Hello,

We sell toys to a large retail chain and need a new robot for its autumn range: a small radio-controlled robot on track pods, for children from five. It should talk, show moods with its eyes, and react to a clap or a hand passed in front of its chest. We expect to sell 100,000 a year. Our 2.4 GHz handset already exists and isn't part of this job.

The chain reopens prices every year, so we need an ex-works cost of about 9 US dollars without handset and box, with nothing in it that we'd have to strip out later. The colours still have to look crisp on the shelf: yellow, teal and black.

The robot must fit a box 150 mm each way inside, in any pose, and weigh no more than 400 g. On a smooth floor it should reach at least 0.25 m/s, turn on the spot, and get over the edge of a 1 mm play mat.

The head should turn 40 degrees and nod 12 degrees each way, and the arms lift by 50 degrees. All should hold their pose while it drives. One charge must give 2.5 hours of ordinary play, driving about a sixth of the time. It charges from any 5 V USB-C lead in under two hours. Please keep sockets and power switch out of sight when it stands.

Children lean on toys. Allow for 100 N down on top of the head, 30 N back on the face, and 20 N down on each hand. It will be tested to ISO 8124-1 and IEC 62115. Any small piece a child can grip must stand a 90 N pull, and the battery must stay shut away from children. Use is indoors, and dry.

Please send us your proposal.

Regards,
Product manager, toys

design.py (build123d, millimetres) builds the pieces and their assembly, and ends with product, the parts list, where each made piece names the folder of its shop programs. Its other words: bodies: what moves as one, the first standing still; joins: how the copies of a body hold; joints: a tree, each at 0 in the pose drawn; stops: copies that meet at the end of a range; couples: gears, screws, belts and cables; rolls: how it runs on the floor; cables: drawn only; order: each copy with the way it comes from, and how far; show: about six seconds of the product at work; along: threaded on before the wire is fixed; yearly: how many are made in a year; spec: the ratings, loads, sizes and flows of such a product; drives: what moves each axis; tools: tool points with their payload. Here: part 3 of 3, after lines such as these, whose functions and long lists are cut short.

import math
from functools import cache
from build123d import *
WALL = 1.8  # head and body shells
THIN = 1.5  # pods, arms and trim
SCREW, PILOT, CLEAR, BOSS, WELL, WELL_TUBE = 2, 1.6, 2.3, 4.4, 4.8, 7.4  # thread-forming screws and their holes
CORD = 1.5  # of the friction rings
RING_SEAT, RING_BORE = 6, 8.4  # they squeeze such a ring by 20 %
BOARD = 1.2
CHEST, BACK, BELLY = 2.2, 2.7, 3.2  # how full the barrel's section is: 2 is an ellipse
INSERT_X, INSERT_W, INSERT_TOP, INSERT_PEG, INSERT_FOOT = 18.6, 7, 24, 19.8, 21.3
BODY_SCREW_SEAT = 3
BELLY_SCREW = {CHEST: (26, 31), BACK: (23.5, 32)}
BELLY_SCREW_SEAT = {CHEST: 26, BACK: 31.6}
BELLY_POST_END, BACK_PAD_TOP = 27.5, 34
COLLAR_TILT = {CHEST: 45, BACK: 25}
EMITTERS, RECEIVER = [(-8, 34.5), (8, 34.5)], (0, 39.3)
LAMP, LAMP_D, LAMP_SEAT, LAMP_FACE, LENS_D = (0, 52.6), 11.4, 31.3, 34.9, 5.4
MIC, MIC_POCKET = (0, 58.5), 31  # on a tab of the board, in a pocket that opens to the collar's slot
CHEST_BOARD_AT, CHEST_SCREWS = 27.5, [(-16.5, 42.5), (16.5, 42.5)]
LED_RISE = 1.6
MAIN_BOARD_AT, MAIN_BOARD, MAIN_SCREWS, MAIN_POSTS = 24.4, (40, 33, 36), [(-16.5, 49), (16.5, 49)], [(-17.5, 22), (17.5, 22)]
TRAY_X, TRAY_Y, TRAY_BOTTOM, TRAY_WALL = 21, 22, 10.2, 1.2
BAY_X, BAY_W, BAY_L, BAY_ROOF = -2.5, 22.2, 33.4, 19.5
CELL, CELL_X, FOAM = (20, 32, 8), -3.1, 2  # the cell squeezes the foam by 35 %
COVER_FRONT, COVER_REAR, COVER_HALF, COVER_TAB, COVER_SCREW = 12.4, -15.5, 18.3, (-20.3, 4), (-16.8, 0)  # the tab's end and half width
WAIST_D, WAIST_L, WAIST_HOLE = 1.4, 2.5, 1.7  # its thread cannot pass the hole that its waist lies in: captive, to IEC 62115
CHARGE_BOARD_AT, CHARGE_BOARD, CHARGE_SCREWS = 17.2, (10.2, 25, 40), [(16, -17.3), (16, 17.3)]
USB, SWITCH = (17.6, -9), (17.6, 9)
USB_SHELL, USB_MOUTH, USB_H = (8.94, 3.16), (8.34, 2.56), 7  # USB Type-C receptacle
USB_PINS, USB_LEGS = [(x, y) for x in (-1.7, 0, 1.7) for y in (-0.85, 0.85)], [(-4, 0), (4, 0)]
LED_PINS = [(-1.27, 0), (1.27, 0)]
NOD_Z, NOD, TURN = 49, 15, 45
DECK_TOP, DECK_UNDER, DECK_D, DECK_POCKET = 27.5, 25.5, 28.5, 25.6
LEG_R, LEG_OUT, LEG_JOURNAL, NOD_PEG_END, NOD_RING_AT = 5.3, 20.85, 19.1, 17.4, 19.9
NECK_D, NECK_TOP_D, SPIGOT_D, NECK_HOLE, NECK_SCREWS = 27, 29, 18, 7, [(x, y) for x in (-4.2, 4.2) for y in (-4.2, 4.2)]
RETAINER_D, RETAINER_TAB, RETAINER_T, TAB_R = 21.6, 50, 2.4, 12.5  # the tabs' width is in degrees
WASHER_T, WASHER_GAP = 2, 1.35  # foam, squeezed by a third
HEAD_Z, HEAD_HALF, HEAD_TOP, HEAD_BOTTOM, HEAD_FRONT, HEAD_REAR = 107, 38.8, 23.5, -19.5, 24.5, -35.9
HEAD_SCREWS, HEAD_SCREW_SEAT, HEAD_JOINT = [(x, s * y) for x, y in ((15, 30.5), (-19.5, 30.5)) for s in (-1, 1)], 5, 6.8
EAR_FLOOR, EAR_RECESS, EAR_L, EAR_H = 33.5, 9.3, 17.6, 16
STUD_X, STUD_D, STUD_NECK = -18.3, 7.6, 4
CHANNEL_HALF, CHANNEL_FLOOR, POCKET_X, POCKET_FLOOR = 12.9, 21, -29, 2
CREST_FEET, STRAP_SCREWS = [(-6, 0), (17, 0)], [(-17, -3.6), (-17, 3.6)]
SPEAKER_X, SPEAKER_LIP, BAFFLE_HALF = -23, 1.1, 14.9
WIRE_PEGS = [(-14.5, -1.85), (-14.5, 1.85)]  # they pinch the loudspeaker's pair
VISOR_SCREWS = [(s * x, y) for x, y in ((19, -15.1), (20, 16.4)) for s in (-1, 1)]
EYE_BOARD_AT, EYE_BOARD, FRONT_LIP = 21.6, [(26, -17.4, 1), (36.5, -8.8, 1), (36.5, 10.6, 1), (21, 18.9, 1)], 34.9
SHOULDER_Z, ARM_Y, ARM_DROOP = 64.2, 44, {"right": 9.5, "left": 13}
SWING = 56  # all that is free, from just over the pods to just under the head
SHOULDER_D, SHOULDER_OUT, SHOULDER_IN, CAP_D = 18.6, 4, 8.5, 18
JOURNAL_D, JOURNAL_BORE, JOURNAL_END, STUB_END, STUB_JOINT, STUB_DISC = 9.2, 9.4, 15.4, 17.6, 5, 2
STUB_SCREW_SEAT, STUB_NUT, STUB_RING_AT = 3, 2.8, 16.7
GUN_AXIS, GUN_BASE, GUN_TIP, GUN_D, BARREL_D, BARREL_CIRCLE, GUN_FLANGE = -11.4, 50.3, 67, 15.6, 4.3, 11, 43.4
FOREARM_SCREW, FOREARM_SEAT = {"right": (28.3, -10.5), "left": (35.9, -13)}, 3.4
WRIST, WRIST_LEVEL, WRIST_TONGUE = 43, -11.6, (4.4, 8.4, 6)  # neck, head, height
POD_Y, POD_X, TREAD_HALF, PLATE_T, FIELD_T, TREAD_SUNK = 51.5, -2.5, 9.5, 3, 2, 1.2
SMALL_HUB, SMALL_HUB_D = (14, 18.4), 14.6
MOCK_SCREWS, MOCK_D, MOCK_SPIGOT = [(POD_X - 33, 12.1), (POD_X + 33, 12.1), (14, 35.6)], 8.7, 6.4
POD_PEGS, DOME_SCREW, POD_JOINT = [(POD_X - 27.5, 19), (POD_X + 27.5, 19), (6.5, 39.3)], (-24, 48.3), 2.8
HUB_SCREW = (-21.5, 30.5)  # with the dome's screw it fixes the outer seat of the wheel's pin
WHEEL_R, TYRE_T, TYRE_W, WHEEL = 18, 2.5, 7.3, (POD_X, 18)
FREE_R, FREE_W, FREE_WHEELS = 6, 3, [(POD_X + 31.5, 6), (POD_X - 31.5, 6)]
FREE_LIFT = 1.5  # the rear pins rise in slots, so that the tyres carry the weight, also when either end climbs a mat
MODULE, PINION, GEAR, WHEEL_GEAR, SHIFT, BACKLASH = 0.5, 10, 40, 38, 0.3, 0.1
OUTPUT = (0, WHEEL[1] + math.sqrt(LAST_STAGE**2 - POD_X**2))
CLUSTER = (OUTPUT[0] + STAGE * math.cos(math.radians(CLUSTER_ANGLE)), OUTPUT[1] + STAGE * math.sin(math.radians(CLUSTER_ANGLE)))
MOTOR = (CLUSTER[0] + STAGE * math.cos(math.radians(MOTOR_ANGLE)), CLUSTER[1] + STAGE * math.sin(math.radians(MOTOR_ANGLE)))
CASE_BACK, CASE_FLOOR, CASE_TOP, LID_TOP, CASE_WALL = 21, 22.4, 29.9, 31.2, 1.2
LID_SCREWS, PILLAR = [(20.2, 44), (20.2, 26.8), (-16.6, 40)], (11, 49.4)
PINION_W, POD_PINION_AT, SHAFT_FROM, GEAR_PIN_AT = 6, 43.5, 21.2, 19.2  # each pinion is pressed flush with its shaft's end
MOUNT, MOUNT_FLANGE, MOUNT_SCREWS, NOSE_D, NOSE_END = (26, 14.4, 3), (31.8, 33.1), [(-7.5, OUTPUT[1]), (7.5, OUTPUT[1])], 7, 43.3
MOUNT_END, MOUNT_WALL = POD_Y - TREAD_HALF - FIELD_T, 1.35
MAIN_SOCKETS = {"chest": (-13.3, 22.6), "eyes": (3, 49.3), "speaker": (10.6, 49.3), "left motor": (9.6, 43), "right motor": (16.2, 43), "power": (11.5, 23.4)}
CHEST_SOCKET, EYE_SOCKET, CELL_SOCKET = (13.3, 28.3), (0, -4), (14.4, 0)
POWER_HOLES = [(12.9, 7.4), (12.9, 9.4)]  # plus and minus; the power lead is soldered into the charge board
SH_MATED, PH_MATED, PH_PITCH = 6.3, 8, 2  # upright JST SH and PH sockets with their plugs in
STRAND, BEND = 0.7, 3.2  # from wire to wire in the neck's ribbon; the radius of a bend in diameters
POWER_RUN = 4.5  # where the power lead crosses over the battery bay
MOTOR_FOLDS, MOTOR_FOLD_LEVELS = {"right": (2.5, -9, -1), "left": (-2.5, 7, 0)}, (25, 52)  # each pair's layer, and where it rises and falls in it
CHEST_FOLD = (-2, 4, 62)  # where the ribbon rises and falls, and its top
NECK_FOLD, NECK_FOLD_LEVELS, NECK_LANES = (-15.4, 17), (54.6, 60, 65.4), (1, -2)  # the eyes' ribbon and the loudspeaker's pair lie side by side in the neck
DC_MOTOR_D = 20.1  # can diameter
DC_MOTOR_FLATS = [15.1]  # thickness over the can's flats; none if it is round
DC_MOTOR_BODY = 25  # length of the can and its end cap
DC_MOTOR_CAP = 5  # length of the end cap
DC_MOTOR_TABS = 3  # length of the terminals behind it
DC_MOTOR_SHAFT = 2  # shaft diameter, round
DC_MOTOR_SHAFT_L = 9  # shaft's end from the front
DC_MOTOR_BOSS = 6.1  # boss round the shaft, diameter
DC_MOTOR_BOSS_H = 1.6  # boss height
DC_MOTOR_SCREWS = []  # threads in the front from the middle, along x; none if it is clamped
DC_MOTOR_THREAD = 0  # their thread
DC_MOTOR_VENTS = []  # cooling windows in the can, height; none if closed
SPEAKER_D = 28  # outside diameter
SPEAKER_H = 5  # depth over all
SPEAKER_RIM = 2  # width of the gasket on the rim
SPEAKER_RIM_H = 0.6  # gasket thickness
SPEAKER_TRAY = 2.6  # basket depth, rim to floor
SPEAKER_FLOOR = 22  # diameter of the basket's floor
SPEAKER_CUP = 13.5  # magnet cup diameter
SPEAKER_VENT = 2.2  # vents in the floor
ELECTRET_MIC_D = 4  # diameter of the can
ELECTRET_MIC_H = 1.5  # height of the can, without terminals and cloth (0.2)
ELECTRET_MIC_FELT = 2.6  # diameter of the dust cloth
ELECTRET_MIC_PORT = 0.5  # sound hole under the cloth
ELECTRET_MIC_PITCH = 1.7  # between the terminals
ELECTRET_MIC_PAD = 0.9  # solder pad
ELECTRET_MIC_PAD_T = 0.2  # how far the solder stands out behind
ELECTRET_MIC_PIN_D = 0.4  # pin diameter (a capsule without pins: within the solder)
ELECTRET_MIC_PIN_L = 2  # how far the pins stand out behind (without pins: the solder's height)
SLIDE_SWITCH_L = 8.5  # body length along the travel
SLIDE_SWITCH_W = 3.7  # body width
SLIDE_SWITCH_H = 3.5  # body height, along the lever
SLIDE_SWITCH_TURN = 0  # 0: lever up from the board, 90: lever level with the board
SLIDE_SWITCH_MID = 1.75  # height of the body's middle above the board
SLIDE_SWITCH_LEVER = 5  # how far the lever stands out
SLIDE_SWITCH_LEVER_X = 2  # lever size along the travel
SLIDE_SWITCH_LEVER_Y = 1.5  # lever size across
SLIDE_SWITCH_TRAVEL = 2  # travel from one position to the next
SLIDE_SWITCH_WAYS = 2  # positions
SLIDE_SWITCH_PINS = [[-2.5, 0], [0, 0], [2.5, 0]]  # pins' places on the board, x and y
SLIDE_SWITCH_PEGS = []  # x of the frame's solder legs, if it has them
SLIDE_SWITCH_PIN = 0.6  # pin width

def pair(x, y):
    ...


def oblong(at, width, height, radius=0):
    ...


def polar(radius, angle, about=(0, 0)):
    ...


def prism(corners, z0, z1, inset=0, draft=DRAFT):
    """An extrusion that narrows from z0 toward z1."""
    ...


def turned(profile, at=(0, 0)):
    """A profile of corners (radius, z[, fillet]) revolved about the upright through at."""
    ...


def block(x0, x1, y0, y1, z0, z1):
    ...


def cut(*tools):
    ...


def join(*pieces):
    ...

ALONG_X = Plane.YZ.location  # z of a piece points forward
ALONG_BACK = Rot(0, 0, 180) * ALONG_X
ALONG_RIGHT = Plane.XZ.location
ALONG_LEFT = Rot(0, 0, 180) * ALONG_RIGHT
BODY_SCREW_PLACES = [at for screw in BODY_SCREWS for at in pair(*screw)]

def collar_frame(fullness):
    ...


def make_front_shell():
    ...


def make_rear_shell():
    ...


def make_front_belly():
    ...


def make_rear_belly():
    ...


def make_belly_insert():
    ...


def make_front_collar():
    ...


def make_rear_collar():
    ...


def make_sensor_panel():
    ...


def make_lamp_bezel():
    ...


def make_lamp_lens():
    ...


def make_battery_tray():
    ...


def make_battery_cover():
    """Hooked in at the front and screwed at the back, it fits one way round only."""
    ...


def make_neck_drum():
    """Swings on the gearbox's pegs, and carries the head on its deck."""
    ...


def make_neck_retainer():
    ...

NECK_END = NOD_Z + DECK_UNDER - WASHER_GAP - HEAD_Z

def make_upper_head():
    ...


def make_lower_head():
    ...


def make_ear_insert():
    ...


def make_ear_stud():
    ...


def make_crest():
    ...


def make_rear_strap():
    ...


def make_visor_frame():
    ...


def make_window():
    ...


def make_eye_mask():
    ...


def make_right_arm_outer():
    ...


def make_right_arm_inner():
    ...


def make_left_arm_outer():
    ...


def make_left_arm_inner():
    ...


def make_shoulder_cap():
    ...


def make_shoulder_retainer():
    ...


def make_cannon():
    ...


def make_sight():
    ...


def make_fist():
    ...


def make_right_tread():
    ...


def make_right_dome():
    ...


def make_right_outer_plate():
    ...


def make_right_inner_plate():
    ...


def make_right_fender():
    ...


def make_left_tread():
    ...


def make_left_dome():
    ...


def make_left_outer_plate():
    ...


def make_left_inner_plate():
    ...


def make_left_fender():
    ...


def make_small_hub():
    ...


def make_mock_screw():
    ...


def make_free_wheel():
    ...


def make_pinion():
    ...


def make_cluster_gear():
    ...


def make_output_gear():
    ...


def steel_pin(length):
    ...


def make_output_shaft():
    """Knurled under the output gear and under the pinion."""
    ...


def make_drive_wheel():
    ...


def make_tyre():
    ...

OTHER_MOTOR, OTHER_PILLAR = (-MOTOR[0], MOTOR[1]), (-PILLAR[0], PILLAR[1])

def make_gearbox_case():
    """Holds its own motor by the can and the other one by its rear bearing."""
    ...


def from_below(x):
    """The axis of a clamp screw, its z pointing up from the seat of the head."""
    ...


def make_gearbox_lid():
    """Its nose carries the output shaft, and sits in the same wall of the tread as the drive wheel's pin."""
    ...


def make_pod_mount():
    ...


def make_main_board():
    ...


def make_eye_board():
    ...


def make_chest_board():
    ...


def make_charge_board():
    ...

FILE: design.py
# Bought parts

def make_screw(length):
    with BuildPart() as screw:
        add(turned([(0, -length), (0.2, -length), (SCREW / 2, 1.6 - length), (SCREW / 2, 0), (1.9, 0), (1.9, 0.95), (1.3, 1.65), (0, 1.65)]))
        with Locations((0, 0, 1.65)):
            Box(2, 0.5, 1.8, mode=Mode.SUBTRACT)
            Box(0.5, 2, 1.8, mode=Mode.SUBTRACT)
    return screw.part


def make_cover_screw():
    with BuildPart() as screw:
        add(make_screw(8))
        cut(turned([(WAIST_D / 2, 0), (SCREW, 0), (SCREW, -WAIST_L), (WAIST_D / 2, -WAIST_L)]))
    return screw.part


def make_ring():
    with BuildPart() as ring:
        Torus((RING_SEAT + CORD) / 2, CORD / 2)
    return ring.part

def make_neck_washer():
    with BuildPart() as washer:
        with BuildSketch():
            Circle(RETAINER_D / 2)
            Circle(SPIGOT_D / 2 + 0.1, mode=Mode.SUBTRACT)
        extrude(amount=WASHER_T)
    return washer.part


def make_cell():
    with BuildPart() as cell:
        Box(*CELL, align=(Align.CENTER, Align.CENTER, Align.MIN))
        fillet(cell.edges().filter_by(Axis.Y), 2)
    return cell.part


def make_foam_pad():
    with BuildPart() as pad:
        Box(CELL[0] - 5, CELL[1] - 6, FOAM, align=(Align.CENTER, Align.CENTER, Align.MAX))
    return pad.part


def leads(pins, width, z0, z1):
    return [block(x - width / 2, x + width / 2, y - width / 2, y + width / 2, z0, z1) for x, y in pins]


def make_lamp():
    with BuildPart() as lamp:
        join(turned([(0, 0), (1.9, 0), (1.9, 1), (1.5, 1), (1.5, 5.2, 1.45), (0, 5.2)]), *leads(LED_PINS, 0.5, -4, 0))
    return lamp.part


def make_usb_socket():
    with BuildPart() as socket:
        join(prism(oblong((0, 0), *USB_SHELL, 1.5), 0, USB_H, draft=0), *leads(USB_PINS + USB_LEGS, 0.4, -1.8, 0))
        cut(prism(oblong((0, 0), *USB_MOUTH, 1.2), 0.3, USB_H, draft=0))
        add(block(-3.35, 3.35, -0.35, 0.35, 0.3, USB_H - 1.5))  # tongue
    return socket.part


def dc_motor_helper(width, top, length):
    with BuildSketch(Plane.XY.offset(top)) as outline:
        Circle(width / 2)
        for flats in DC_MOTOR_FLATS:
            Rectangle(width + 1, flats + width - DC_MOTOR_D, mode=Mode.INTERSECT)
    return extrude(outline.sketch, -length)


def make_dc_motor_motor():
    top = Align.CENTER, Align.CENTER, Align.MAX
    with BuildPart() as motor:
        add(dc_motor_helper(DC_MOTOR_D, 0, DC_MOTOR_BODY - DC_MOTOR_CAP))
        fillet(motor.faces().sort_by(Axis.Z)[-1].edges(), 0.9)  # the can is drawn from sheet
        add(dc_motor_helper(DC_MOTOR_D - 1, DC_MOTOR_CAP - DC_MOTOR_BODY, DC_MOTOR_CAP))  # plastic end cap
        Cylinder(DC_MOTOR_BOSS / 2, DC_MOTOR_BOSS_H, align=(Align.CENTER, Align.CENTER, Align.MIN))
        Cylinder(DC_MOTOR_SHAFT / 2 + 0.02, 2 * DC_MOTOR_BOSS_H + 2, mode=Mode.SUBTRACT)
        with Locations((0, 0, -DC_MOTOR_BODY)):
            Cylinder(DC_MOTOR_BOSS / 2, DC_MOTOR_TABS / 2, align=top)  # rear bearing
        with Locations((-DC_MOTOR_D * 0.33, 0, -DC_MOTOR_BODY), (DC_MOTOR_D * 0.33, 0, -DC_MOTOR_BODY)):
            Box(0.4, DC_MOTOR_D * 0.1, DC_MOTOR_TABS, align=top)  # terminals
        for x in DC_MOTOR_SCREWS:
            with Locations((x, 0, 0)):
                Cylinder(DC_MOTOR_THREAD / 2, 6, mode=Mode.SUBTRACT)
        for high in DC_MOTOR_VENTS:
            with Locations((0, DC_MOTOR_D / 2, -high), (0, -DC_MOTOR_D / 2, -high)):
                Box(DC_MOTOR_D * 0.35, 4, high, mode=Mode.SUBTRACT)
    return motor.part


def make_dc_motor_shaft():
    with BuildPart() as shaft:
        with Locations((0, 0, -DC_MOTOR_BOSS_H - 0.9)):
            Cylinder(DC_MOTOR_SHAFT / 2, DC_MOTOR_SHAFT_L + DC_MOTOR_BOSS_H + 0.9, align=(Align.CENTER, Align.CENTER, Align.MIN))
        chamfer(shaft.edges().group_by(Axis.Z)[-1], 0.2)
    return shaft.part


def make_speaker_basket():
    a, b, g = SPEAKER_D / 2 - SPEAKER_RIM - 0.8, SPEAKER_FLOOR / 2, -SPEAKER_RIM_H
    with BuildPart() as basket:
        with BuildSketch(Plane.XZ):  # 0.5 mm sheet, pressed to a tray with a flat rim
            with BuildLine():
                Polyline((0, -SPEAKER_TRAY), (b, -SPEAKER_TRAY), (a, g), (SPEAKER_D / 2, g), (SPEAKER_D / 2, g - 0.5), (a + 0.5, g - 0.5), (b + 0.4, -SPEAKER_TRAY - 0.5), (0, -SPEAKER_TRAY - 0.5), close=True)
            make_face()
        revolve(axis=Axis.Z)
        with PolarLocations((SPEAKER_CUP + SPEAKER_FLOOR) / 4, 6):
            Cylinder(SPEAKER_VENT / 2, 100, mode=Mode.SUBTRACT)
        with Locations((0, 0, -SPEAKER_H)):
            Cylinder(SPEAKER_CUP / 2, SPEAKER_H - SPEAKER_TRAY, align=(Align.CENTER, Align.CENTER, Align.MIN))  # the magnet in its cup
        fillet(basket.edges().group_by(Axis.Z)[0], 0.5)
    return basket.part


def make_speaker_cone():
    a, g, c = SPEAKER_D / 2 - SPEAKER_RIM, -SPEAKER_RIM_H, SPEAKER_CUP * 0.36
    roll, low = 0.07 * SPEAKER_D, -SPEAKER_TRAY + 0.6
    with BuildPart() as cone:
        with BuildSketch(Plane.XZ):  # rim, roll, cone and dome: one curve drawn twice, 0.25 mm apart
            with BuildLine():
                for up in (0, 0.25):
                    Line((a - 0.02, g + up), (a - 0.8, g + up))
                    ThreePointArc((a - 0.8, g + up), (a - 0.8 - roll / 2, g + up + 0.1 * roll), (a - 0.8 - roll, g + up))
                    Line((a - 0.8 - roll, g + up), (c, low + up))
                    ThreePointArc((c, low + up), (c / 2, low + up + 0.19 * c), (0, low + up + 0.25 * c))
                Line((a - 0.02, g), (a - 0.02, g + 0.25))
                Line((0, low + 0.25 * c), (0, low + 0.25 * c + 0.25))
            make_face()
        revolve(axis=Axis.Z)
    return cone.part


def make_speaker_gasket():
    with BuildPart() as gasket:
        Cylinder(SPEAKER_D / 2, SPEAKER_RIM_H, align=(Align.CENTER, Align.CENTER, Align.MAX))
        Cylinder(SPEAKER_D / 2 - SPEAKER_RIM, SPEAKER_RIM_H, align=(Align.CENTER, Align.CENTER, Align.MAX), mode=Mode.SUBTRACT)
    return gasket.part


def make_speaker_terminals():
    wide = (SPEAKER_FLOOR - SPEAKER_CUP) / 2 - 0.6
    with BuildPart() as terminals:
        with Locations((0, -(SPEAKER_FLOOR + SPEAKER_CUP) / 4, -SPEAKER_TRAY - 0.5)):
            Box(SPEAKER_CUP * 0.38, wide, 0.6, align=(Align.CENTER, Align.CENTER, Align.MAX))
        with Locations((-SPEAKER_CUP * 0.1, -(SPEAKER_FLOOR + SPEAKER_CUP) / 4, -SPEAKER_TRAY - 1.1), (SPEAKER_CUP * 0.1, -(SPEAKER_FLOOR + SPEAKER_CUP) / 4, -SPEAKER_TRAY - 1.1)):
            Cylinder(min(wide, SPEAKER_CUP * 0.2) * 0.4, 0.2, align=(Align.CENTER, Align.CENTER, Align.MAX))  # solder
    return terminals.part


def make_electret_mic_can():
    with BuildPart() as can:
        Cylinder(ELECTRET_MIC_D / 2, ELECTRET_MIC_H, align=(Align.CENTER, Align.CENTER, Align.MIN))
        fillet(can.edges().group_by(Axis.Z)[-1], 0.25)
        fillet(can.edges().group_by(Axis.Z)[0], 0.15)  # the edge is rolled over the board
        Cylinder(ELECTRET_MIC_D / 2 - 0.6, 0.2, align=(Align.CENTER, Align.CENTER, Align.MIN), mode=Mode.SUBTRACT)
        with Locations((0, 0, 0.2)):
            Cylinder(ELECTRET_MIC_D / 2 - 0.2, ELECTRET_MIC_H - 0.4, align=(Align.CENTER, Align.CENTER, Align.MIN), mode=Mode.SUBTRACT)
        with Locations((0, 0, ELECTRET_MIC_H)):
            Cylinder(ELECTRET_MIC_PORT / 2, 1, mode=Mode.SUBTRACT)
    return can.part


def make_electret_mic_cloth():
    with BuildPart() as cloth:
        with Locations((0, 0, ELECTRET_MIC_H)):
            Cylinder(ELECTRET_MIC_FELT / 2, 0.2, align=(Align.CENTER, Align.CENTER, Align.MIN))
    return cloth.part


def make_electret_mic_board():
    with BuildPart() as board:
        with Locations((0, 0, 0.2)):
            Cylinder(ELECTRET_MIC_D / 2 - 0.2, 0.4, align=(Align.CENTER, Align.CENTER, Align.MIN))
    return board.part


def make_electret_mic_terminals():
    with BuildPart() as terminals:
        with Locations((-ELECTRET_MIC_PITCH / 2, 0, 0.2), (ELECTRET_MIC_PITCH / 2, 0, 0.2)):
            Cylinder(ELECTRET_MIC_PAD / 2, ELECTRET_MIC_PAD_T + 0.2, align=(Align.CENTER, Align.CENTER, Align.MAX))
            Cylinder(ELECTRET_MIC_PIN_D / 2, ELECTRET_MIC_PIN_L + 0.2, align=(Align.CENTER, Align.CENTER, Align.MAX))
        with Locations((ELECTRET_MIC_PITCH / 2, 0, 0.2)):  # the track that joins ground to the can
            Box(ELECTRET_MIC_D / 2 - 0.6 - ELECTRET_MIC_PITCH / 2, ELECTRET_MIC_PAD / 2, 0.05, align=(Align.MIN, Align.CENTER, Align.MAX))
    return terminals.part


def make_slide_switch_body():
    run = SLIDE_SWITCH_TRAVEL * (SLIDE_SWITCH_WAYS - 1)
    with BuildPart() as body:
        with Locations(Location((0, 0, SLIDE_SWITCH_MID), (SLIDE_SWITCH_TURN, 0, 0))):
            Box(SLIDE_SWITCH_L - 0.4, SLIDE_SWITCH_W - 0.4, SLIDE_SWITCH_H)  # base
            with Locations((0, 0, 0.4)):
                Box(SLIDE_SWITCH_L, SLIDE_SWITCH_W, SLIDE_SWITCH_H - 0.8)  # steel frame folded round it
            with Locations((0, 0, SLIDE_SWITCH_H / 2)):
                Box(SLIDE_SWITCH_LEVER_X + run + 0.2, SLIDE_SWITCH_LEVER_Y + 0.2, 2, mode=Mode.SUBTRACT)
        with Locations(*[(x, y, -1.2) for x, y in SLIDE_SWITCH_PINS]):
            Box(SLIDE_SWITCH_PIN, 0.4, 4)
        for x in SLIDE_SWITCH_PEGS:
            with Locations((x, 0, -1)):
                Box(0.3, 1.1, 4)
    return body.part


def make_slide_switch_lever():
    with BuildPart() as lever:  # drawn at the -x end of its travel
        with Locations(Location((-SLIDE_SWITCH_TRAVEL * (SLIDE_SWITCH_WAYS - 1) / 2, 0, SLIDE_SWITCH_MID), (SLIDE_SWITCH_TURN, 0, 0))):
            with Locations((0, 0, SLIDE_SWITCH_H / 2 - 0.95)):
                Box(SLIDE_SWITCH_LEVER_X, SLIDE_SWITCH_LEVER_Y, SLIDE_SWITCH_LEVER + 0.95, align=(Align.CENTER, Align.CENTER, Align.MIN))
    return lever.part


# Places

UPSIDE_DOWN = Rot(180, 0, 0)
HEAD, NECK = Pos(0, 0, HEAD_Z), Pos(0, 0, NOD_Z)
FACE, SPEAKER = HEAD * ALONG_X, HEAD * ALONG_BACK * Pos(0, 0, -SPEAKER_X)
HANDS = {"right": -1, "left": 1}
SIDE = {"right": ALONG_RIGHT, "left": ALONG_LEFT}  # z outward
POD = {hand: Pos(0, s * POD_Y, 0) * ALONG_RIGHT for hand, s in HANDS.items()}
ARM = {hand: Pos(0, s * ARM_Y, SHOULDER_Z) * ALONG_RIGHT * Rot(0, 0, -ARM_DROOP[hand]) for hand, s in HANDS.items()}
UNDER_CHARGE_BOARD = Pos(0, 0, CHARGE_BOARD_AT)


def outward(frame, hand, at, z):
    """A place z outward in a pod's or an arm's frame, its own z pointing outward too."""
    return frame[hand] * (Pos(*at, z) if hand == "right" else Pos(*at, -z) * Rot(0, 180, 0))


def on_pods(places, z, turn=Location()):
    return [outward(POD, hand, at, z) * turn for hand in HANDS for at in places]


def on_arms(z, turn=Location()):
    return [outward(ARM, hand, (0, 0), z) * turn for hand in HANDS]


def in_gearbox(places, z, turn=0):
    return [SIDE[hand] * Pos(*at, z) * Rot(0, 0, turn) for hand in HANDS for at in places]


def meshing(at, count, other, other_count, other_turn):
    """How far a gear at one place is turned to mesh with another."""
    line = math.degrees(math.atan2(at[1] - other[1], at[0] - other[0]))
    return line + 180 + 180 / count + (line - other_turn) * other_count / count


CLUSTER_TURN = meshing(CLUSTER, PINION, OUTPUT, GEAR, 0)
MOTOR_TURN = meshing(MOTOR, PINION, CLUSTER, GEAR, CLUSTER_TURN)
WHEELS = [outward(POD, hand, WHEEL, 0) * Rot(0, 0, meshing((-s * WHEEL[0], WHEEL[1]), WHEEL_GEAR, OUTPUT, PINION, 0)) for hand, s in HANDS.items()]

SHORT_SCREWS = {
    "strap": [HEAD * Pos(*at, CHANNEL_FLOOR - WALL) * UPSIDE_DOWN for at in STRAP_SCREWS],
    "visor": [FACE * Pos(*at, EYE_BOARD_AT) * UPSIDE_DOWN for at in VISOR_SCREWS],
    "lid": in_gearbox(LID_SCREWS, LID_TOP),
    "chest": [ALONG_X * Pos(*at, CHEST_BOARD_AT) * UPSIDE_DOWN for at in CHEST_SCREWS],
    "front belly": [ALONG_X * Pos(*at, BELLY_SCREW_SEAT[CHEST]) * UPSIDE_DOWN for at in pair(*BELLY_SCREW[CHEST])],
    "rear belly": [ALONG_BACK * Pos(*at, BELLY_SCREW_SEAT[BACK]) for at in pair(*BELLY_SCREW[BACK])],
    "main": [ALONG_BACK * Pos(*at, MAIN_BOARD_AT) * UPSIDE_DOWN for at in MAIN_SCREWS],
    "charge": [Pos(*at, CHARGE_BOARD_AT + BOARD) for at in CHARGE_SCREWS],
    "clamp": [SIDE[hand] * from_below(x) * UPSIDE_DOWN for hand in HANDS for x, _ in MOUNT_SCREWS],
}
LONG_SCREWS = {
    "neck": [HEAD * Pos(*at, NECK_END - RETAINER_T) * UPSIDE_DOWN for at in NECK_SCREWS],
    "head": [HEAD * Pos(*at, HEAD_SCREW_SEAT) * UPSIDE_DOWN for at in HEAD_SCREWS],
    "pillar": in_gearbox([OTHER_PILLAR], THIN),
    "dome": on_pods([DOME_SCREW, HUB_SCREW], -THIN, UPSIDE_DOWN),
    "mount": on_pods(MOUNT_SCREWS, MOUNT_END - THIN - POD_Y, UPSIDE_DOWN),
    "forearm": [outward(ARM, hand, FOREARM_SCREW[hand], -FOREARM_SEAT) * UPSIDE_DOWN for hand in HANDS],
    "body": [ALONG_BACK * Pos(*at, BODY_SCREW_SEAT) for at in BODY_SCREW_PLACES],
}

if __name__ == "__main__":
    insert, ear, stud, cap, retainer = make_belly_insert(), make_ear_insert(), make_ear_stud(), make_shoulder_cap(), make_shoulder_retainer()
    case, lid, mount, pinion, cluster, output, shaft = make_gearbox_case(), make_gearbox_lid(), make_pod_mount(), make_pinion(), make_cluster_gear(), make_output_gear(), make_output_shaft()
    wheel, tyre, free_wheel, small_hub, mock_screw = make_drive_wheel(), make_tyre(), make_free_wheel(), make_small_hub(), make_mock_screw()
    motor, motor_shaft, lamp, short_screw, long_screw = make_dc_motor_motor(), make_dc_motor_shaft(), make_lamp(), make_screw(6), make_screw(8)
    gear_pin, wheel_pin, free_pin, ring, stub_screw = steel_pin(12), steel_pin(20), steel_pin(18), make_ring(), make_screw(25)
    on_chest = ALONG_X * Pos(0, 0, CHEST_BOARD_AT + BOARD)
    on_mic = on_chest * Pos(*MIC)
    on_back = [ALONG_BACK * Pos(*at, BACK_PAD_TOP) * Rot(0, 0, math.copysign(55, at[0])) for at in pair(*BELLY_SCREW[BACK])]
    assembly = Compound(children=[
        ALONG_BACK * make_rear_shell(),  # Rear shell-1
        ALONG_X * make_front_shell(),  # Front shell-1
        ALONG_X * make_front_belly(),  # Front belly panel-1
        ALONG_BACK * make_rear_belly(),  # Rear belly panel-1
        *[way * Pos(side * INSERT_X, 0, 0) * insert for way in (ALONG_X, ALONG_BACK) for side in (-1, 1)],  # Belly insert
        ALONG_X * collar_frame(CHEST) * make_front_collar(),  # Front collar-1
        ALONG_BACK * collar_frame(BACK) * make_rear_collar(),  # Rear collar-1
        ALONG_X * make_sensor_panel(),  # Sensor panel-1
        ALONG_X * Pos(*LAMP) * make_lamp_bezel(),  # Lamp bezel-1
        ALONG_X * Pos(*LAMP) * make_lamp_lens(),  # Lamp lens-1
        ALONG_X * Pos(0, 0, CHEST_BOARD_AT) * make_chest_board(),  # Chest board-1
        *[on_chest * Pos(*at, LED_RISE) * lamp for at in EMITTERS],  # Infrared emitter
        on_chest * Pos(*RECEIVER, LED_RISE) * lamp,  # Infrared receiver-1
        on_mic * make_electret_mic_can(),  # Microphone can-1
        on_mic * make_electret_mic_cloth(),  # Microphone cloth-1
        on_mic * make_electret_mic_board(),  # Microphone back-1
        on_mic * make_electret_mic_terminals(),  # Microphone pins-1
        ALONG_BACK * Pos(0, 0, MAIN_BOARD_AT) * make_main_board(),  # Main board-1
        Location() * make_battery_tray(),  # Battery tray-1
        Location() * make_battery_cover(),  # Battery cover-1
        Pos(*COVER_SCREW, TRAY_BOTTOM) * UPSIDE_DOWN * make_cover_screw(),  # Cover screw-1
        Pos(CELL_X, 0, TRAY_BOTTOM) * make_cell(),  # Cell-1
        Pos(CELL_X, 0, BAY_ROOF) * make_foam_pad(),  # Foam pad-1
        UNDER_CHARGE_BOARD * make_charge_board(),  # Charge board-1
        UNDER_CHARGE_BOARD * Pos(*USB) * Rot(0, 0, 90) * UPSIDE_DOWN * make_usb_socket(),  # USB socket-1
        UNDER_CHARGE_BOARD * Pos(*SWITCH) * Rot(0, 0, 90) * UPSIDE_DOWN * make_slide_switch_body(),  # Slide switch-1
        UNDER_CHARGE_BOARD * Pos(*SWITCH) * Rot(0, 0, 90) * UPSIDE_DOWN * make_slide_switch_lever(),  # Slide lever-1
        *[SIDE[hand] * case for hand in HANDS],  # Gearbox case
        *[SIDE[hand] * lid for hand in HANDS],  # Gearbox lid
        *[SIDE[hand] * mount for hand in HANDS],  # Pod mount
        *[place * motor for place in in_gearbox([MOTOR], CASE_BACK, 90)],  # Motor
        *[place * motor_shaft for place in in_gearbox([MOTOR], CASE_BACK, 90)],  # Motor shaft
        *[place * pinion for place in in_gearbox([MOTOR], CASE_BACK + DC_MOTOR_SHAFT_L - PINION_W, MOTOR_TURN) + in_gearbox([OUTPUT], POD_PINION_AT)],  # Pinion
        *[place * cluster for place in in_gearbox([CLUSTER], 0, CLUSTER_TURN)],  # Cluster gear
        *[place * gear_pin for place in in_gearbox([CLUSTER], GEAR_PIN_AT)],  # Gear pin
        *[place * output for place in in_gearbox([OUTPUT], 0)],  # Output gear
        *[place * shaft for place in in_gearbox([OUTPUT], SHAFT_FROM)],  # Output shaft
        POD["right"] * make_right_tread(),  # Right tread-1
        POD["right"] * make_right_dome(),  # Right dome-1
        POD["right"] * make_right_outer_plate(),  # Right outer plate-1
        POD["right"] * make_right_inner_plate(),  # Right inner plate-1
        POD["right"] * make_right_fender(),  # Right fender-1
        POD["left"] * make_left_tread(),  # Left tread-1
        POD["left"] * make_left_dome(),  # Left dome-1
        POD["left"] * make_left_outer_plate(),  # Left outer plate-1
        POD["left"] * make_left_inner_plate(),  # Left inner plate-1
        POD["left"] * make_left_fender(),  # Left fender-1
        *[place * small_hub for place in on_pods([SMALL_HUB], TREAD_HALF + FIELD_T)],  # Small hub
        *[place * mock_screw for place in on_pods(MOCK_SCREWS, TREAD_HALF + FIELD_T, Rot(0, 0, 45)) + on_back],  # Mock screw
        *[place * wheel for place in WHEELS],  # Drive wheel
        *[place * tyre for place in WHEELS],  # Tyre
        *[place * wheel_pin for place in on_pods([WHEEL], -TREAD_HALF)],  # Wheel pin
        *[place * free_wheel for place in on_pods(FREE_WHEELS, 0)],  # Free wheel
        *[place * free_pin for place in on_pods(FREE_WHEELS, -9)],  # Free wheel pin
        NECK * make_neck_drum(),  # Neck drum-1
        *[place * ring for place in in_gearbox([(0, NOD_Z)], NOD_RING_AT)],  # Nod ring
        HEAD * Pos(0, 0, NECK_END) * make_neck_washer(),  # Neck ring-1
        HEAD * Pos(0, 0, NECK_END) * make_neck_retainer(),  # Neck retainer-1
        HEAD * make_lower_head(),  # Lower head shell-1
        HEAD * make_upper_head(),  # Upper head shell-1
        HEAD * make_crest(),  # Crest-1
        HEAD * make_rear_strap(),  # Rear strap-1
        *[HEAD * SIDE[hand] * Pos(0, 0, EAR_FLOOR) * ear for hand in HANDS],  # Ear insert
        *[HEAD * Pos(STUD_X, s * HEAD_HALF, 0) * Rot(0, 0, 90 - 90 * s) * stud for s in HANDS.values()],  # Ear stud
        FACE * make_visor_frame(),  # Visor frame-1
        FACE * make_window(),  # Window-1
        FACE * make_eye_mask(),  # Eye mask-1
        FACE * Pos(0, 0, EYE_BOARD_AT) * make_eye_board(),  # Eye board-1
        SPEAKER * make_speaker_basket(),  # Loudspeaker basket-1
        SPEAKER * make_speaker_cone(),  # Loudspeaker cone-1
        SPEAKER * make_speaker_gasket(),  # Loudspeaker gasket-1
        SPEAKER * make_speaker_terminals(),  # Loudspeaker terminals-1
        ARM["right"] * make_right_arm_outer(),  # Right arm outer-1
        ARM["right"] * make_right_arm_inner(),  # Right arm inner-1
        ARM["right"] * Pos(GUN_FLANGE, GUN_AXIS) * ALONG_X * make_cannon(),  # Cannon-1
        ARM["right"] * make_sight(),  # Sight-1
        ARM["left"] * make_left_arm_outer(),  # Left arm outer-1
        ARM["left"] * make_left_arm_inner(),  # Left arm inner-1
        ARM["left"] * Pos(0, WRIST_LEVEL) * Rot(-90, 0, 0) * make_fist(),  # Fist-1
        *[place * cap for place in on_arms(SHOULDER_OUT)],  # Shoulder cap
        *[place * retainer for place in on_arms(-STUB_END - STUB_DISC)],  # Shoulder retainer
        *[place * stub_screw for place in on_arms(STUB_SCREW_SEAT)],  # Shoulder screw
        *[place * ring for place in on_arms(-STUB_RING_AT)],  # Shoulder ring
        *[place * short_screw for places in SHORT_SCREWS.values() for place in places],  # Short screw
        *[place * long_screw for places in LONG_SCREWS.values() for place in places],  # Long screw
    ])


YELLOW, TEAL, BLACK, WHITE = "#fbb515 plastic", "#1f8f9b plastic", "#1d1d21 plastic", "white plastic"
MOULDED = {
    ("ABS", YELLOW): ["Rear shell", "Front shell", "Lower head shell", "Upper head shell", "Right arm outer", "Right arm inner", "Left arm outer", "Left arm inner", "Shoulder retainer", "Mock screw"],
    ("ABS", TEAL): ["Front belly panel", "Rear belly panel", "Front collar", "Rear collar", "Battery tray", "Battery cover", "Crest", "Rear strap", "Visor frame",
                    "Right outer plate", "Right inner plate", "Right fender", "Left outer plate", "Left inner plate", "Left fender"],
    ("ABS", BLACK): ["Belly insert", "Sensor panel", "Lamp bezel", "Pod mount", "Right tread", "Right dome", "Left tread", "Left dome", "Small hub",
                     "Neck drum", "Neck retainer", "Ear insert", "Ear stud", "Eye mask", "Cannon", "Sight", "Fist", "Shoulder cap"],
    ("PC", "clear"): ["Window", "Lamp lens"],  # both are smoke-tinted
    ("PA6", WHITE): ["Pinion", "Output gear"],
    ("acetal (POM)", WHITE): ["Cluster gear", "Gearbox case", "Gearbox lid"],
    ("acetal (POM)", BLACK): ["Drive wheel", "Free wheel"],
    ("rubber NR", "black rubber"): ["Tyre"],
}
MADE = {**MOULDED, ("cold-heading steel C10C", "steel"): ["Output shaft"], ("FR4", "green"): ["Main board", "Charge board"], ("FR4", "black"): ["Eye board", "Chest board"]}
MOTOR_130, SLIDE = "small brushed DC motor 130, 3.7 V, 13000 rpm, knurled 2 mm shaft, with suppressor", "slide switch SPDT, 8.5 x 3.7, 2 mm travel, lever 5"
LOUDSPEAKER, MICROPHONE = "small loudspeaker 28 x 5, 8 ohm, 0.5 W", "electret microphone capsule 4 x 1.5, pins, -42 dB"
BOUGHT = {
    "Motor": {"bought": MOTOR_130, "material": "steel", "finish": "zinc steel", "grams": 16.6},
    "Motor shaft": {"bought": MOTOR_130, "material": "steel", "finish": "steel", "grams": 0.27},  # its knurl, 2.1 across, grips the pinion and is drawn smooth
    "Cell": {"bought": "lithium pouch cell 802030, 3.7 V, 0.5 Ah, 2 A, with protection board, 10k thermistor and 3-way JST PH plug", "material": "cell in aluminium foil", "finish": "aluminium", "grams": 10},
    "Foam pad": {"bought": "self-adhesive foam pad 15 x 26 x 2", "material": "foam", "finish": "black", "grams": 0.08},
    "Loudspeaker basket": {"bought": LOUDSPEAKER, "material": "zinc steel", "finish": "zinc steel", "grams": 5.2},
    "Loudspeaker cone": {"bought": LOUDSPEAKER, "material": "paper or polyester film", "finish": "black", "grams": 0.16, "flexible": True},
    "Loudspeaker gasket": {"bought": LOUDSPEAKER, "material": "grey board", "finish": "grey", "grams": 0.08},
    "Loudspeaker terminals": {"bought": LOUDSPEAKER, "material": "epoxy board with solder pads", "finish": "green", "grams": 0.03},
    "Microphone can": {"bought": MICROPHONE, "material": "aluminium", "finish": "aluminium", "grams": 0.03},
    "Microphone cloth": {"bought": MICROPHONE, "material": "polyester cloth", "finish": "black", "grams": 0.0003},
    "Microphone back": {"bought": MICROPHONE, "material": "glass epoxy board", "finish": "green", "grams": 0.015},
    "Microphone pins": {"bought": MICROPHONE, "material": "tinned copper", "finish": "tin", "grams": 0.006},
    "Infrared emitter": {"bought": "infrared LED 3 mm, 940 nm, 50 mA", "material": "epoxy", "finish": "clear", "grams": 0.1},
    "Infrared receiver": {"bought": "infrared photodiode 3 mm, 940 nm, daylight filter", "material": "epoxy", "finish": "black plastic", "grams": 0.1},
    "Slide switch": {"bought": SLIDE, "material": "zinc steel", "finish": "zinc steel", "grams": 0.24},
    "Slide lever": {"bought": SLIDE, "material": "pom", "finish": "black plastic", "grams": 0.04},
    "USB socket": {"bought": "USB Type-C receptacle, upright, 6 pins, 5 V 3 A", "material": "stainless steel 304", "finish": "steel", "grams": 0.5},

    "Gear pin": {"bought": "ISO2338 2x12"},
    "Wheel pin": {"bought": "ISO2338 2x20"},
    "Free wheel pin": {"bought": "ISO2338 2x18"},
    "Nod ring": {"bought": f"ORING {RING_SEAT}x{CORD}"},
    "Neck ring": {"bought": "washer of microcellular PU foam, 18.2 x 21.6 x 2, 70 kPa", "material": "foam", "finish": "black", "grams": 0.06},
    "Shoulder ring": {"bought": f"ORING {RING_SEAT}x{CORD}"},
    "Short screw": {"bought": "TAPPING 2x6"},
    "Long screw": {"bought": "TAPPING 2x8"},
    "Shoulder screw": {"bought": "TAPPING 2x25"},
    "Cover screw": {"bought": "captive thread-forming pan head screw 2 x 8, waist 1.4 x 2.5", "material": "zinc steel", "finish": "zinc steel", "grams": 0.28,
                    "threads": [{"male": True, "d": SCREW, "pitch": -0.9, "from": [0, 0, -WAIST_L], "to": [0, 0, -8]}]},
}

FORWARD, BACKWARD, LEFTWARD, RIGHTWARD, UP, DOWN = [1, 0, 0], [-1, 0, 0], [0, 1, 0], [0, -1, 0], [0, 0, 1], [0, 0, -1]
OUT, IN, NUMBER = {"right": RIGHTWARD, "left": LEFTWARD}, {"right": LEFTWARD, "left": RIGHTWARD}, {"right": 1, "left": 2}
RATIO = (GEAR / PINION) ** 2 * WHEEL_GEAR / PINION


def unit(bought):
    return [f"{name}-1" for name, piece in BOUGHT.items() if piece["bought"] == bought]


def screws(use, hand=None):
    """The copies of the screws of one use, or of its right or left half."""
    name, table = ("Short screw", SHORT_SCREWS) if use in SHORT_SCREWS else ("Long screw", LONG_SCREWS)
    uses = [key for key, places in table.items() for _ in places]
    copies = [f"{name}-{k + 1}" for k, key in enumerate(uses) if key == use]
    return copies if hand is None else copies[:len(copies) // 2] if hand == "right" else copies[len(copies) // 2:]


def of(hand, name, each=1):
    """One side's copies of a piece that both sides have."""
    return [f"{name}-{(NUMBER[hand] - 1) * each + k + 1}" for k in range(each)]


def own(hand, name):
    return f"{hand.capitalize()} {name}-1"


def put(copies, way=None, travel=30, **more):
    step = {"put": [copies] if isinstance(copies, str) else copies, **more}
    return {**step, "from": way, "travel": travel} if way else step


def group(name, *steps):
    return {"group": name, "steps": list(steps)}


def point(place):
    return [round(v, 2) for v in place.position]


def hinge(name, place, on="frame", axis=LEFTWARD, **more):
    return {"name": name, "type": "hinge", "on": on, "moves": name, "at": point(place), "axis": axis, **more}


bodies = {
    "frame": [],
    "nod": ["Neck drum-1"],
    "head": ["Lower head shell-1", "Upper head shell-1", "Crest-1", "Rear strap-1", "Ear insert-1", "Ear insert-2", "Ear stud-1", "Ear stud-2", "Visor frame-1", "Window-1", "Eye mask-1", "Eye board-1",
             *unit(LOUDSPEAKER), "Neck retainer-1", "Neck ring-1", *screws("strap"), *screws("visor"), *screws("neck"), *screws("head")],
    "switch": ["Slide lever-1"],
}
# Friction: nod 60 mN m against 15 from the head's weight and a start; turn 50 against 2; each shoulder 35 against 3
joints = [
    hinge("nod", NECK, range=[-NOD, NOD], holds_by=["Nod ring-1", "Neck drum-1"]),
    hinge("head", Pos(0, 0, NOD_Z + DECK_TOP), "nod", UP, range=[-TURN, TURN], holds_by=["Neck ring-1", "Neck drum-1"]),
    {"name": "switch", "type": "slide", "on": "frame", "moves": "switch", "at": [*SWITCH, CHARGE_BOARD_AT - 3], "axis": LEFTWARD, "range": [0, SLIDE_SWITCH_TRAVEL]},
]
stops = [
    *[{"joint": "nod", "at": end, "between": ["Neck drum-1", "Gearbox case-1"]} for end in (-NOD, NOD)],  # it lands on both cases
    *[{"joint": "head", "at": end, "between": ["Neck retainer-1", "Neck drum-1"]} for end in (-TURN, TURN)],
    *[{"joint": "switch", "at": end, "between": ["Slide lever-1", "Slide switch-1"]} for end in (0, SLIDE_SWITCH_TRAVEL)],
]
# All glue between ABS pieces is solvent cement; it holds each mock screw against more than the 90 N of the toy standards' pull test
joins = [
    ["Crest-1", "Upper head shell-1", "glue"], ["Front collar-1", "Front shell-1", "glue"], ["Rear collar-1", "Rear shell-1", "glue"], ["Foam pad-1", "Battery tray-1", "glue"], ["Microphone cloth-1", "Microphone can-1", "glue"],
    *[[f"Belly insert-{k}", "Front shell-1" if k < 3 else "Rear shell-1", "glue"] for k in range(1, 5)],
    *[[f"Mock screw-{k}", "Rear belly panel-1", "glue"] for k in (7, 8)],
    *[[f"Pod mount-{k}", shell, "clamp"] for k in (1, 2) for shell in ("Front shell-1", "Rear shell-1")],
    *[[part, "Chest board-1", "solder"] for part in ("Infrared emitter-1", "Infrared emitter-2", "Infrared receiver-1", "Microphone pins-1")],
    *[[part, "Charge board-1", "solder"] for part in ("USB socket-1", "Slide switch-1")],
]
couples, drives, pod_steps, arm_steps, gear_steps, shoulder_steps = [], [], [], [], [], []
for hand, n in NUMBER.items():
    held = ["Cannon-1", "Sight-1"] if hand == "right" else ["Fist-1"]
    bodies |= {
        f"{hand} arm": [own(hand, "arm outer"), own(hand, "arm inner"), *held, f"Shoulder cap-{n}", f"Shoulder retainer-{n}", f"Shoulder ring-{n}", f"Shoulder screw-{n}", *screws("forearm", hand)],
        f"{hand} wheel": [f"Drive wheel-{n}", f"Tyre-{n}"],
        f"{hand} output": [f"Output shaft-{n}", f"Output gear-{n}", f"Pinion-{n + 2}"],
        f"{hand} cluster": [f"Cluster gear-{n}"],
        f"{hand} rotor": [f"Motor shaft-{n}", f"Pinion-{n}"],
        **{f"{hand} {end} wheel": [copy] for end, copy in zip(("front", "rear"), of(hand, "Free wheel", 2))},
        f"{hand} rear pin": [f"Free wheel pin-{2 * n}"],
    }
    joints += [
        hinge(f"{hand} arm", ARM[hand], axis=RIGHTWARD, range=[0, SWING], holds_by=[f"Shoulder ring-{n}", "Front shell-1"]),
        hinge(f"{hand} wheel", WHEELS[n - 1]),
        *[hinge(f"{hand} {name}", SIDE[hand] * Pos(*at, CASE_TOP - 4)) for name, at in (("output", OUTPUT), ("cluster", CLUSTER), ("rotor", MOTOR))],
        {"name": f"{hand} rear pin", "type": "slide", "on": "frame", "moves": f"{hand} rear pin", "at": point(outward(POD, hand, FREE_WHEELS[1], 0)), "axis": UP, "range": [0, FREE_LIFT]},
        *[hinge(f"{hand} {end} wheel", outward(POD, hand, at, 0), on) for end, at, on in zip(("front", "rear"), FREE_WHEELS, ("frame", f"{hand} rear pin"))],
    ]
    stops += [{"joint": f"{hand} arm", "at": end, "between": [own(hand, "arm inner"), "Rear shell-1"]} for end in (0, SWING)]
    stops += [{"joint": f"{hand} rear pin", "at": end, "between": [f"Free wheel pin-{2 * n}", own(hand, "tread")]} for end in (0, FREE_LIFT)]
    couples += [
        {"follows": f"{hand} output", "drive": f"{hand} wheel", "ratio": -WHEEL_GEAR / PINION, "between": [f"Pinion-{n + 2}", f"Drive wheel-{n}"]},
        {"follows": f"{hand} cluster", "drive": f"{hand} output", "ratio": -GEAR / PINION, "between": [f"Cluster gear-{n}", f"Output gear-{n}"]},
        {"follows": f"{hand} rotor", "drive": f"{hand} cluster", "ratio": -GEAR / PINION, "between": [f"Pinion-{n}", f"Cluster gear-{n}"]},
    ]
    # 0.33 mN m at 0.3 A and 0.6 mN m at the driver's limit of 0.45 A, through 60.8 : 1 at 75 %; 10500 rpm under load
    drives += [{"joint": f"{hand} wheel", "by": [f"Motor-{n}", f"Motor shaft-{n}"], "rated": 0.015, "peak": 0.027, "speed": round(10500 * 6 / RATIO)}]
    joins += [
        [f"Pinion-{n}", f"Motor shaft-{n}", "press"], [f"Pinion-{n + 2}", f"Output shaft-{n}", "press"], [f"Output gear-{n}", f"Output shaft-{n}", "press"],
        [f"Tyre-{n}", f"Drive wheel-{n}", "press"],
        *[[plug, own(hand, "outer plate"), "glue"] for plug in (f"Small hub-{n}", *of(hand, "Mock screw", 3))],
        *[[own(hand, "outer plate"), own(hand, part), "glue"] for part in ("tread", "inner plate")],
        [own(hand, "fender"), own(hand, "dome"), "glue"], [f"Shoulder cap-{n}", own(hand, "arm outer"), "glue"], [own(hand, "arm outer"), own(hand, "arm inner"), "glue"],
    ]
    out, inward = OUT[hand], IN[hand]
    pod_steps += [
        group(f"{hand} tyred wheel", put(f"Drive wheel-{n}"), put(f"Tyre-{n}", out, 12)),
        group(f"{hand} pod", put(own(hand, "tread")), put(of(hand, "Free wheel", 2), DOWN, 15), put([f"Wheel pin-{n}", *of(hand, "Free wheel pin", 2)], out), put(own(hand, "inner plate"), inward),
              put(f"@{hand} tyred wheel", out), put(own(hand, "dome"), out), put(screws("dome", hand), inward), put(own(hand, "fender"), out), put(own(hand, "outer plate"), out),
              put(f"Pod mount-{n}", inward), put(screws("mount", hand), inward), put([f"Small hub-{n}", *of(hand, "Mock screw", 3)], out, 10)),
        group(f"{hand} motor", put([f"Motor-{n}", f"Motor shaft-{n}"])),
        group(f"{hand} case", put(f"Gearbox case-{n}"), put(f"@{hand} motor", inward, 40), put(f"Nod ring-{n}", inward), put([f"Gear pin-{n}", f"Pinion-{n}"], out, 15)),
        group(f"{hand} lid", put(f"Output shaft-{n}"), put(f"Output gear-{n}", inward, 12), put(f"Gearbox lid-{n}", out), put(f"Pinion-{n + 2}", out, 10)),
    ]
    gear_steps += [put(f"Cluster gear-{n}", out, 15), put(f"@{hand} lid", out), put(screws("lid", hand), out)]
    arm_steps += [group(f"{hand} limb", put(own(hand, "arm inner")), put(held, out, 20), put(own(hand, "arm outer"), out, 20), put(screws("forearm", hand), inward), put(f"Shoulder ring-{n}", inward, 10))]
    shoulder_steps += [put(f"@{hand} limb", out, 20), put(f"Shoulder retainer-{n}", inward, 10), put(f"Shoulder screw-{n}", out), put(f"Shoulder cap-{n}", out, 10)]


def along_collar(fullness):
    x, z = polar(1, 90 - COLLAR_TILT[fullness])
    return [x if fullness == CHEST else -x, 0, z]


order = [
    *pod_steps, *arm_steps,
    group("crown", put("Upper head shell-1"), put("Crest-1", UP), put("Rear strap-1", UP), put(screws("strap"), DOWN)),
    group("visor", put("Visor frame-1"), put("Window-1", BACKWARD, 12), put("Eye mask-1", BACKWARD, 12), put("Eye board-1", BACKWARD, 12), put(screws("visor"), BACKWARD)),
    group("whole head", put("Lower head shell-1"), put("Neck drum-1", DOWN), put("Neck ring-1", DOWN, 35), put("Neck retainer-1", DOWN, 35), put(screws("neck"), DOWN, 40), put("@visor", UP, 45),
          put(["Ear insert-1", "Ear insert-2", "Ear stud-1", "Ear stud-2"], UP), put(unit(LOUDSPEAKER), UP), put("@crown", UP, 35), put(screws("head"), DOWN, 35)),
    group("chassis", put("@right case"), put("@whole head", LEFTWARD, 50), put("@left case", LEFTWARD, 50), *[put(screws("pillar", hand), OUT[hand], 40) for hand in HANDS], *gear_steps,
          *[put(f"@{hand} pod", OUT[hand]) for hand in HANDS], put(screws("clamp"), DOWN)),
    group("charger", put("Charge board-1"), put("USB socket-1", DOWN, 10), put(["Slide switch-1", "Slide lever-1"], DOWN, 10)),
    group("tray", put("Battery tray-1"), put("Foam pad-1", DOWN, 15), put("@charger", UP, 15), put(screws("charge"), UP)),
    group("sensors", put("Chest board-1"), put(["Infrared emitter-1", "Infrared emitter-2", "Infrared receiver-1"], FORWARD, 10), put(unit(MICROPHONE), FORWARD, 10)),
    group("chest", put("Front shell-1"), put("Front belly panel-1", FORWARD, 40), put(screws("front belly"), BACKWARD, 40), put(["Belly insert-1", "Belly insert-2"], FORWARD, 20),
          put("Sensor panel-1", BACKWARD, 40), put("Lamp bezel-1", BACKWARD, 40), put("Lamp lens-1", BACKWARD, 40), put("@sensors", BACKWARD, 40), put(screws("chest"), BACKWARD, 40),
          put("Front collar-1", along_collar(CHEST)), *shoulder_steps),
    put("Rear shell-1"), put("Rear collar-1", along_collar(BACK)), put("Main board-1", FORWARD, 35), put(screws("main"), FORWARD, 35), put("@tray", FORWARD, 35), put("@chassis", FORWARD, 90), put("@chest", FORWARD, 60),
    put(screws("body"), BACKWARD, 45), put("Rear belly panel-1", BACKWARD, 45), put(screws("rear belly"), BACKWARD), put(["Mock screw-7", "Mock screw-8", "Belly insert-3", "Belly insert-4"], BACKWARD, 20),
    put("Cell-1", DOWN, 20), put("Battery cover-1", turn={"at": [COVER_FRONT, 0, TRAY_BOTTOM - WALL], "axis": RIGHTWARD, "angle": 15}, path=[[-2, 0, -0.5], [0, 0, -15]]), put("Cover screw-1", DOWN, 20),
]


def main_socket(name, across, height=SH_MATED):
    """Where a wire leaves its plug on the main board."""
    x, y = MAIN_SOCKETS[name]
    return height - MAIN_BOARD_AT, across - x, y


def ribbon(*colours):
    """Wires from pin 1 on, each with its distance from the plug's middle, in pitches."""
    return [(colour, k - (len(colours) - 1) / 2) for k, colour in enumerate(colours)]


def cable(d, colour, *through):
    return {"d": d, "finish": f"{colour} plastic", "through": [[body, [round(v, 2) for v in at], [round(v, 3) for v in way]] for body, at, way in through]}


def wire(d, colour, corners, in_head=()):
    """Straight runs from corner to corner, with a bend at each."""
    points = [("frame", Vector(at)) for at in corners] + [("head", Vector(at)) for at in in_head]
    ways = [(b - a).normalized() for (_, a), (_, b) in zip(points, points[1:])]
    through = [(*points[0], ways[0])]
    for (body, corner), come, go in zip(points[1:], ways, ways[1:]):
        reach = max(BEND * d * math.tan(math.radians(come.get_angle(go)) / 2), d)
        through += [(body, corner - come * reach, come)] if (corner - through[-1][1]).length > reach + d else []
        through += [(body, corner + go * reach, go)]
    return cable(d, colour, *through, (*points[-1], ways[-1]))


def power_wire(colour, k, end):
    (x, y, z), across = main_socket("power", PH_PITCH * k, PH_MATED), POWER_RUN - PH_PITCH * k
    return wire(1, colour, [(x, y, z), (across, y, z), (across, end[1], z), (*end, z), (*end, CHARGE_BOARD_AT + BOARD)])


def motor_wire(hand, colour, k):
    """Folded between the motors; red goes to the upper tag."""
    (x, y, z), (layer, up, down) = main_socket(f"{hand} motor", k), MOTOR_FOLDS[hand]
    low, high = MOTOR_FOLD_LEVELS
    tag = (SIDE[hand] * Pos(MOTOR[0] - 1, MOTOR[1] - math.copysign(DC_MOTOR_D * 0.33, k), CASE_BACK - DC_MOTOR_BODY - DC_MOTOR_TABS + 0.5)).position
    return wire(0.8, colour, [(x, y, z), *[(layer + k, *at) for at in ((y, z), (y, low), (up, low), (up, high), (down, high), (down, tag.Z), (tag.Y, tag.Z))], tag])


def chest_wire(colour, k):
    (x, y, z), (up, down, top), level = main_socket("chest", -k), CHEST_FOLD, CHEST_SOCKET[1]
    return wire(0.6, colour, [(x, y, z), (up, y, z), (up, y, top), (down, y, top), (down, y, level), (CHEST_BOARD_AT - SH_MATED, CHEST_SOCKET[0] - k, level)])


def neck_wire(d, colour, start, lane, in_head):
    """Folded under the neck drum, and up through the neck's hole."""
    (_, y, z), (rear, front), (low, middle, high) = start, NECK_FOLD, NECK_FOLD_LEVELS
    corners = [(x, y, level) for x, level in ((rear, z), (rear, low), (front, low), (front, middle), (rear, middle), (rear, high))]
    return wire(d, colour, [start, *corners], [(0, lane, high), (0, lane, in_head[0][2]), *in_head])


def eye_wire(colour, k):
    x, y, z = EYE_BOARD_AT - SH_MATED, EYE_SOCKET[0] + k, HEAD_Z + EYE_SOCKET[1]
    return neck_wire(0.6, colour, main_socket("eyes", k), NECK_LANES[0] + STRAND * k, [(x - 4, y, z), (x, y, z)])


def speaker_wire(colour, k):
    x, y, z = WIRE_PEGS[0][0], 0.8 * k, HEAD_Z + HEAD_BOTTOM + 7
    solder = (SPEAKER * Pos(-k * SPEAKER_CUP / 5, -(SPEAKER_FLOOR + SPEAKER_CUP) / 4, -SPEAKER_TRAY - 1.3)).position
    return neck_wire(0.8, colour, main_socket("speaker", k), NECK_LANES[1] + k, [(x + 7, y, z), (x - 0.5, y, z), solder])


# Rails: USB 5 V 0.4 A feeds the charger, which watches the cell's thermistor. The cell gives 3.7 V, 0.2 A on average and 1.4 A at most, through its plug, a 1.5 A
# resetting fuse and a PMN48XP MOSFET that the slide switch works; that cuts all drives. The power lead takes it to a JST PH plug (2 A) on the main board, where a regulator
# makes 3.3 V, 0.1 A for logic, radio and chest.
# Motors: one H-bridge each of the DRV8847 on the main board, limited to 0.45 A, by a red and a black wire. Loudspeaker: the PAM8302, by a pair through the neck.
# Eyes: two shift registers and ten column switches on the eye board, on the cell's rail, by five wires through the neck. Emitters, receiver, microphone and lamp: the controller, by seven wires.
# Each lead is folded so that it is plugged in the open: the cell's with the cell outside, those of motors and head with the chassis 60 out of the rear shell, and the chest's with the chest 60 off.
# Every lead has a keyed JST plug, whose room is left free but which is not drawn
CELL_LEADS = CELL_X + CELL[0] / 2
LEAD_GAP, BAY_MIDDLE = CELL_LEADS + 0.8, (TRAY_BOTTOM + BAY_ROOF) / 2
cables = [
    *[cable(0.8, colour, *[("frame", at, way) for at, way in (
        ([CELL_LEADS - 0.1, 13, BAY_MIDDLE + r - 0.8], [1, -1, 0]), ([LEAD_GAP, 8, BAY_MIDDLE + r], RIGHTWARD), ([LEAD_GAP, -11, BAY_MIDDLE + r], RIGHTWARD), ([LEAD_GAP, -11 - r, BAY_MIDDLE], DOWN),
        ([LEAD_GAP, -11, BAY_MIDDLE - r], LEFTWARD), ([LEAD_GAP, y - 3, BAY_MIDDLE - r], LEFTWARD), ([CELL_SOCKET[0] - 3.6, y, 14], [1, 0, 0.3]))])
      for colour, y, r in (("red", -2, 2.4), ("black", 0, 3.2), ("yellow", 2, 4))],
    *[power_wire(colour, k, end) for (colour, k), end in zip(ribbon("red", "black"), POWER_HOLES)],
    *[motor_wire(hand, colour, k) for hand in HANDS for colour, k in ribbon("red", "black")],
    *[chest_wire(colour, k) for colour, k in ribbon("red", "yellow", "green", "blue", "grey", "white", "black")],
    *[eye_wire(colour, k) for colour, k in ribbon("red", "yellow", "green", "white", "black")],
    *[speaker_wire(colour, k) for colour, k in ribbon("blue", "black")],
]

product = {
    "name": "Interactive toy robot",
    "yearly": 100000,
    "pieces": {**{name: {"folder": name.lower().replace(" ", "_"), "material": material, "finish": finish} for (material, finish), names in MADE.items() for name in names}, **BOUGHT},
    "bodies": bodies,
    "joins": joins,
    "joints": joints,
    "stops": stops,
    "couples": couples,
    "drives": drives,
    "rolls": {"along": FORWARD, "wheels": [[f"{hand} {name}", copy] for hand, n in NUMBER.items() for name, copy in (("wheel", f"Tyre-{n}"), ("front wheel", f"Free wheel-{2 * n - 1}"), ("rear wheel", f"Free wheel-{2 * n}"))]},
    "tools": [{"on": "Fist-1", "at": point(ARM["left"] * Pos(WRIST + 10, WRIST_LEVEL)), "payload_kg": 0}, {"on": "Cannon-1", "at": point(ARM["right"] * Pos(GUN_TIP, GUN_AXIS)), "payload_kg": 0}],
    "cables": cables,
    "order": order,
    # Only the wheels are driven; a hand moves the head and the arms
    "show": [
        {"move": {"roll": 120, "head": 40, "right arm": 30}, "light": True, "seconds": 1.6},
        {"move": {"head": -40, "nod": -12, "right arm": 0, "left arm": 30}, "seconds": 1.3},
        {"move": {"head": 0, "nod": 0, "right arm": 50, "left arm": 50}, "seconds": 1},
        {"move": {"roll": 40, "nod": 12, "right arm": 0, "left arm": 0}, "seconds": 1.2},
        {"move": {"roll": 0, "nod": 0}, "seconds": 0.7},
    ],
    "spec": {"size": [110, 134, 135], "grams": 310, "volts": 3.7, "watts": 0.75, "run_hours": 2.5,
             "loads": [{"on": "Crest-1", "newtons": 100, "way": DOWN}, {"on": "Visor frame-1", "newtons": 30, "way": BACKWARD},
                       *[{"on": copy, "newtons": 20, "way": DOWN} for copy in ("Cannon-1", "Fist-1")]]},
}
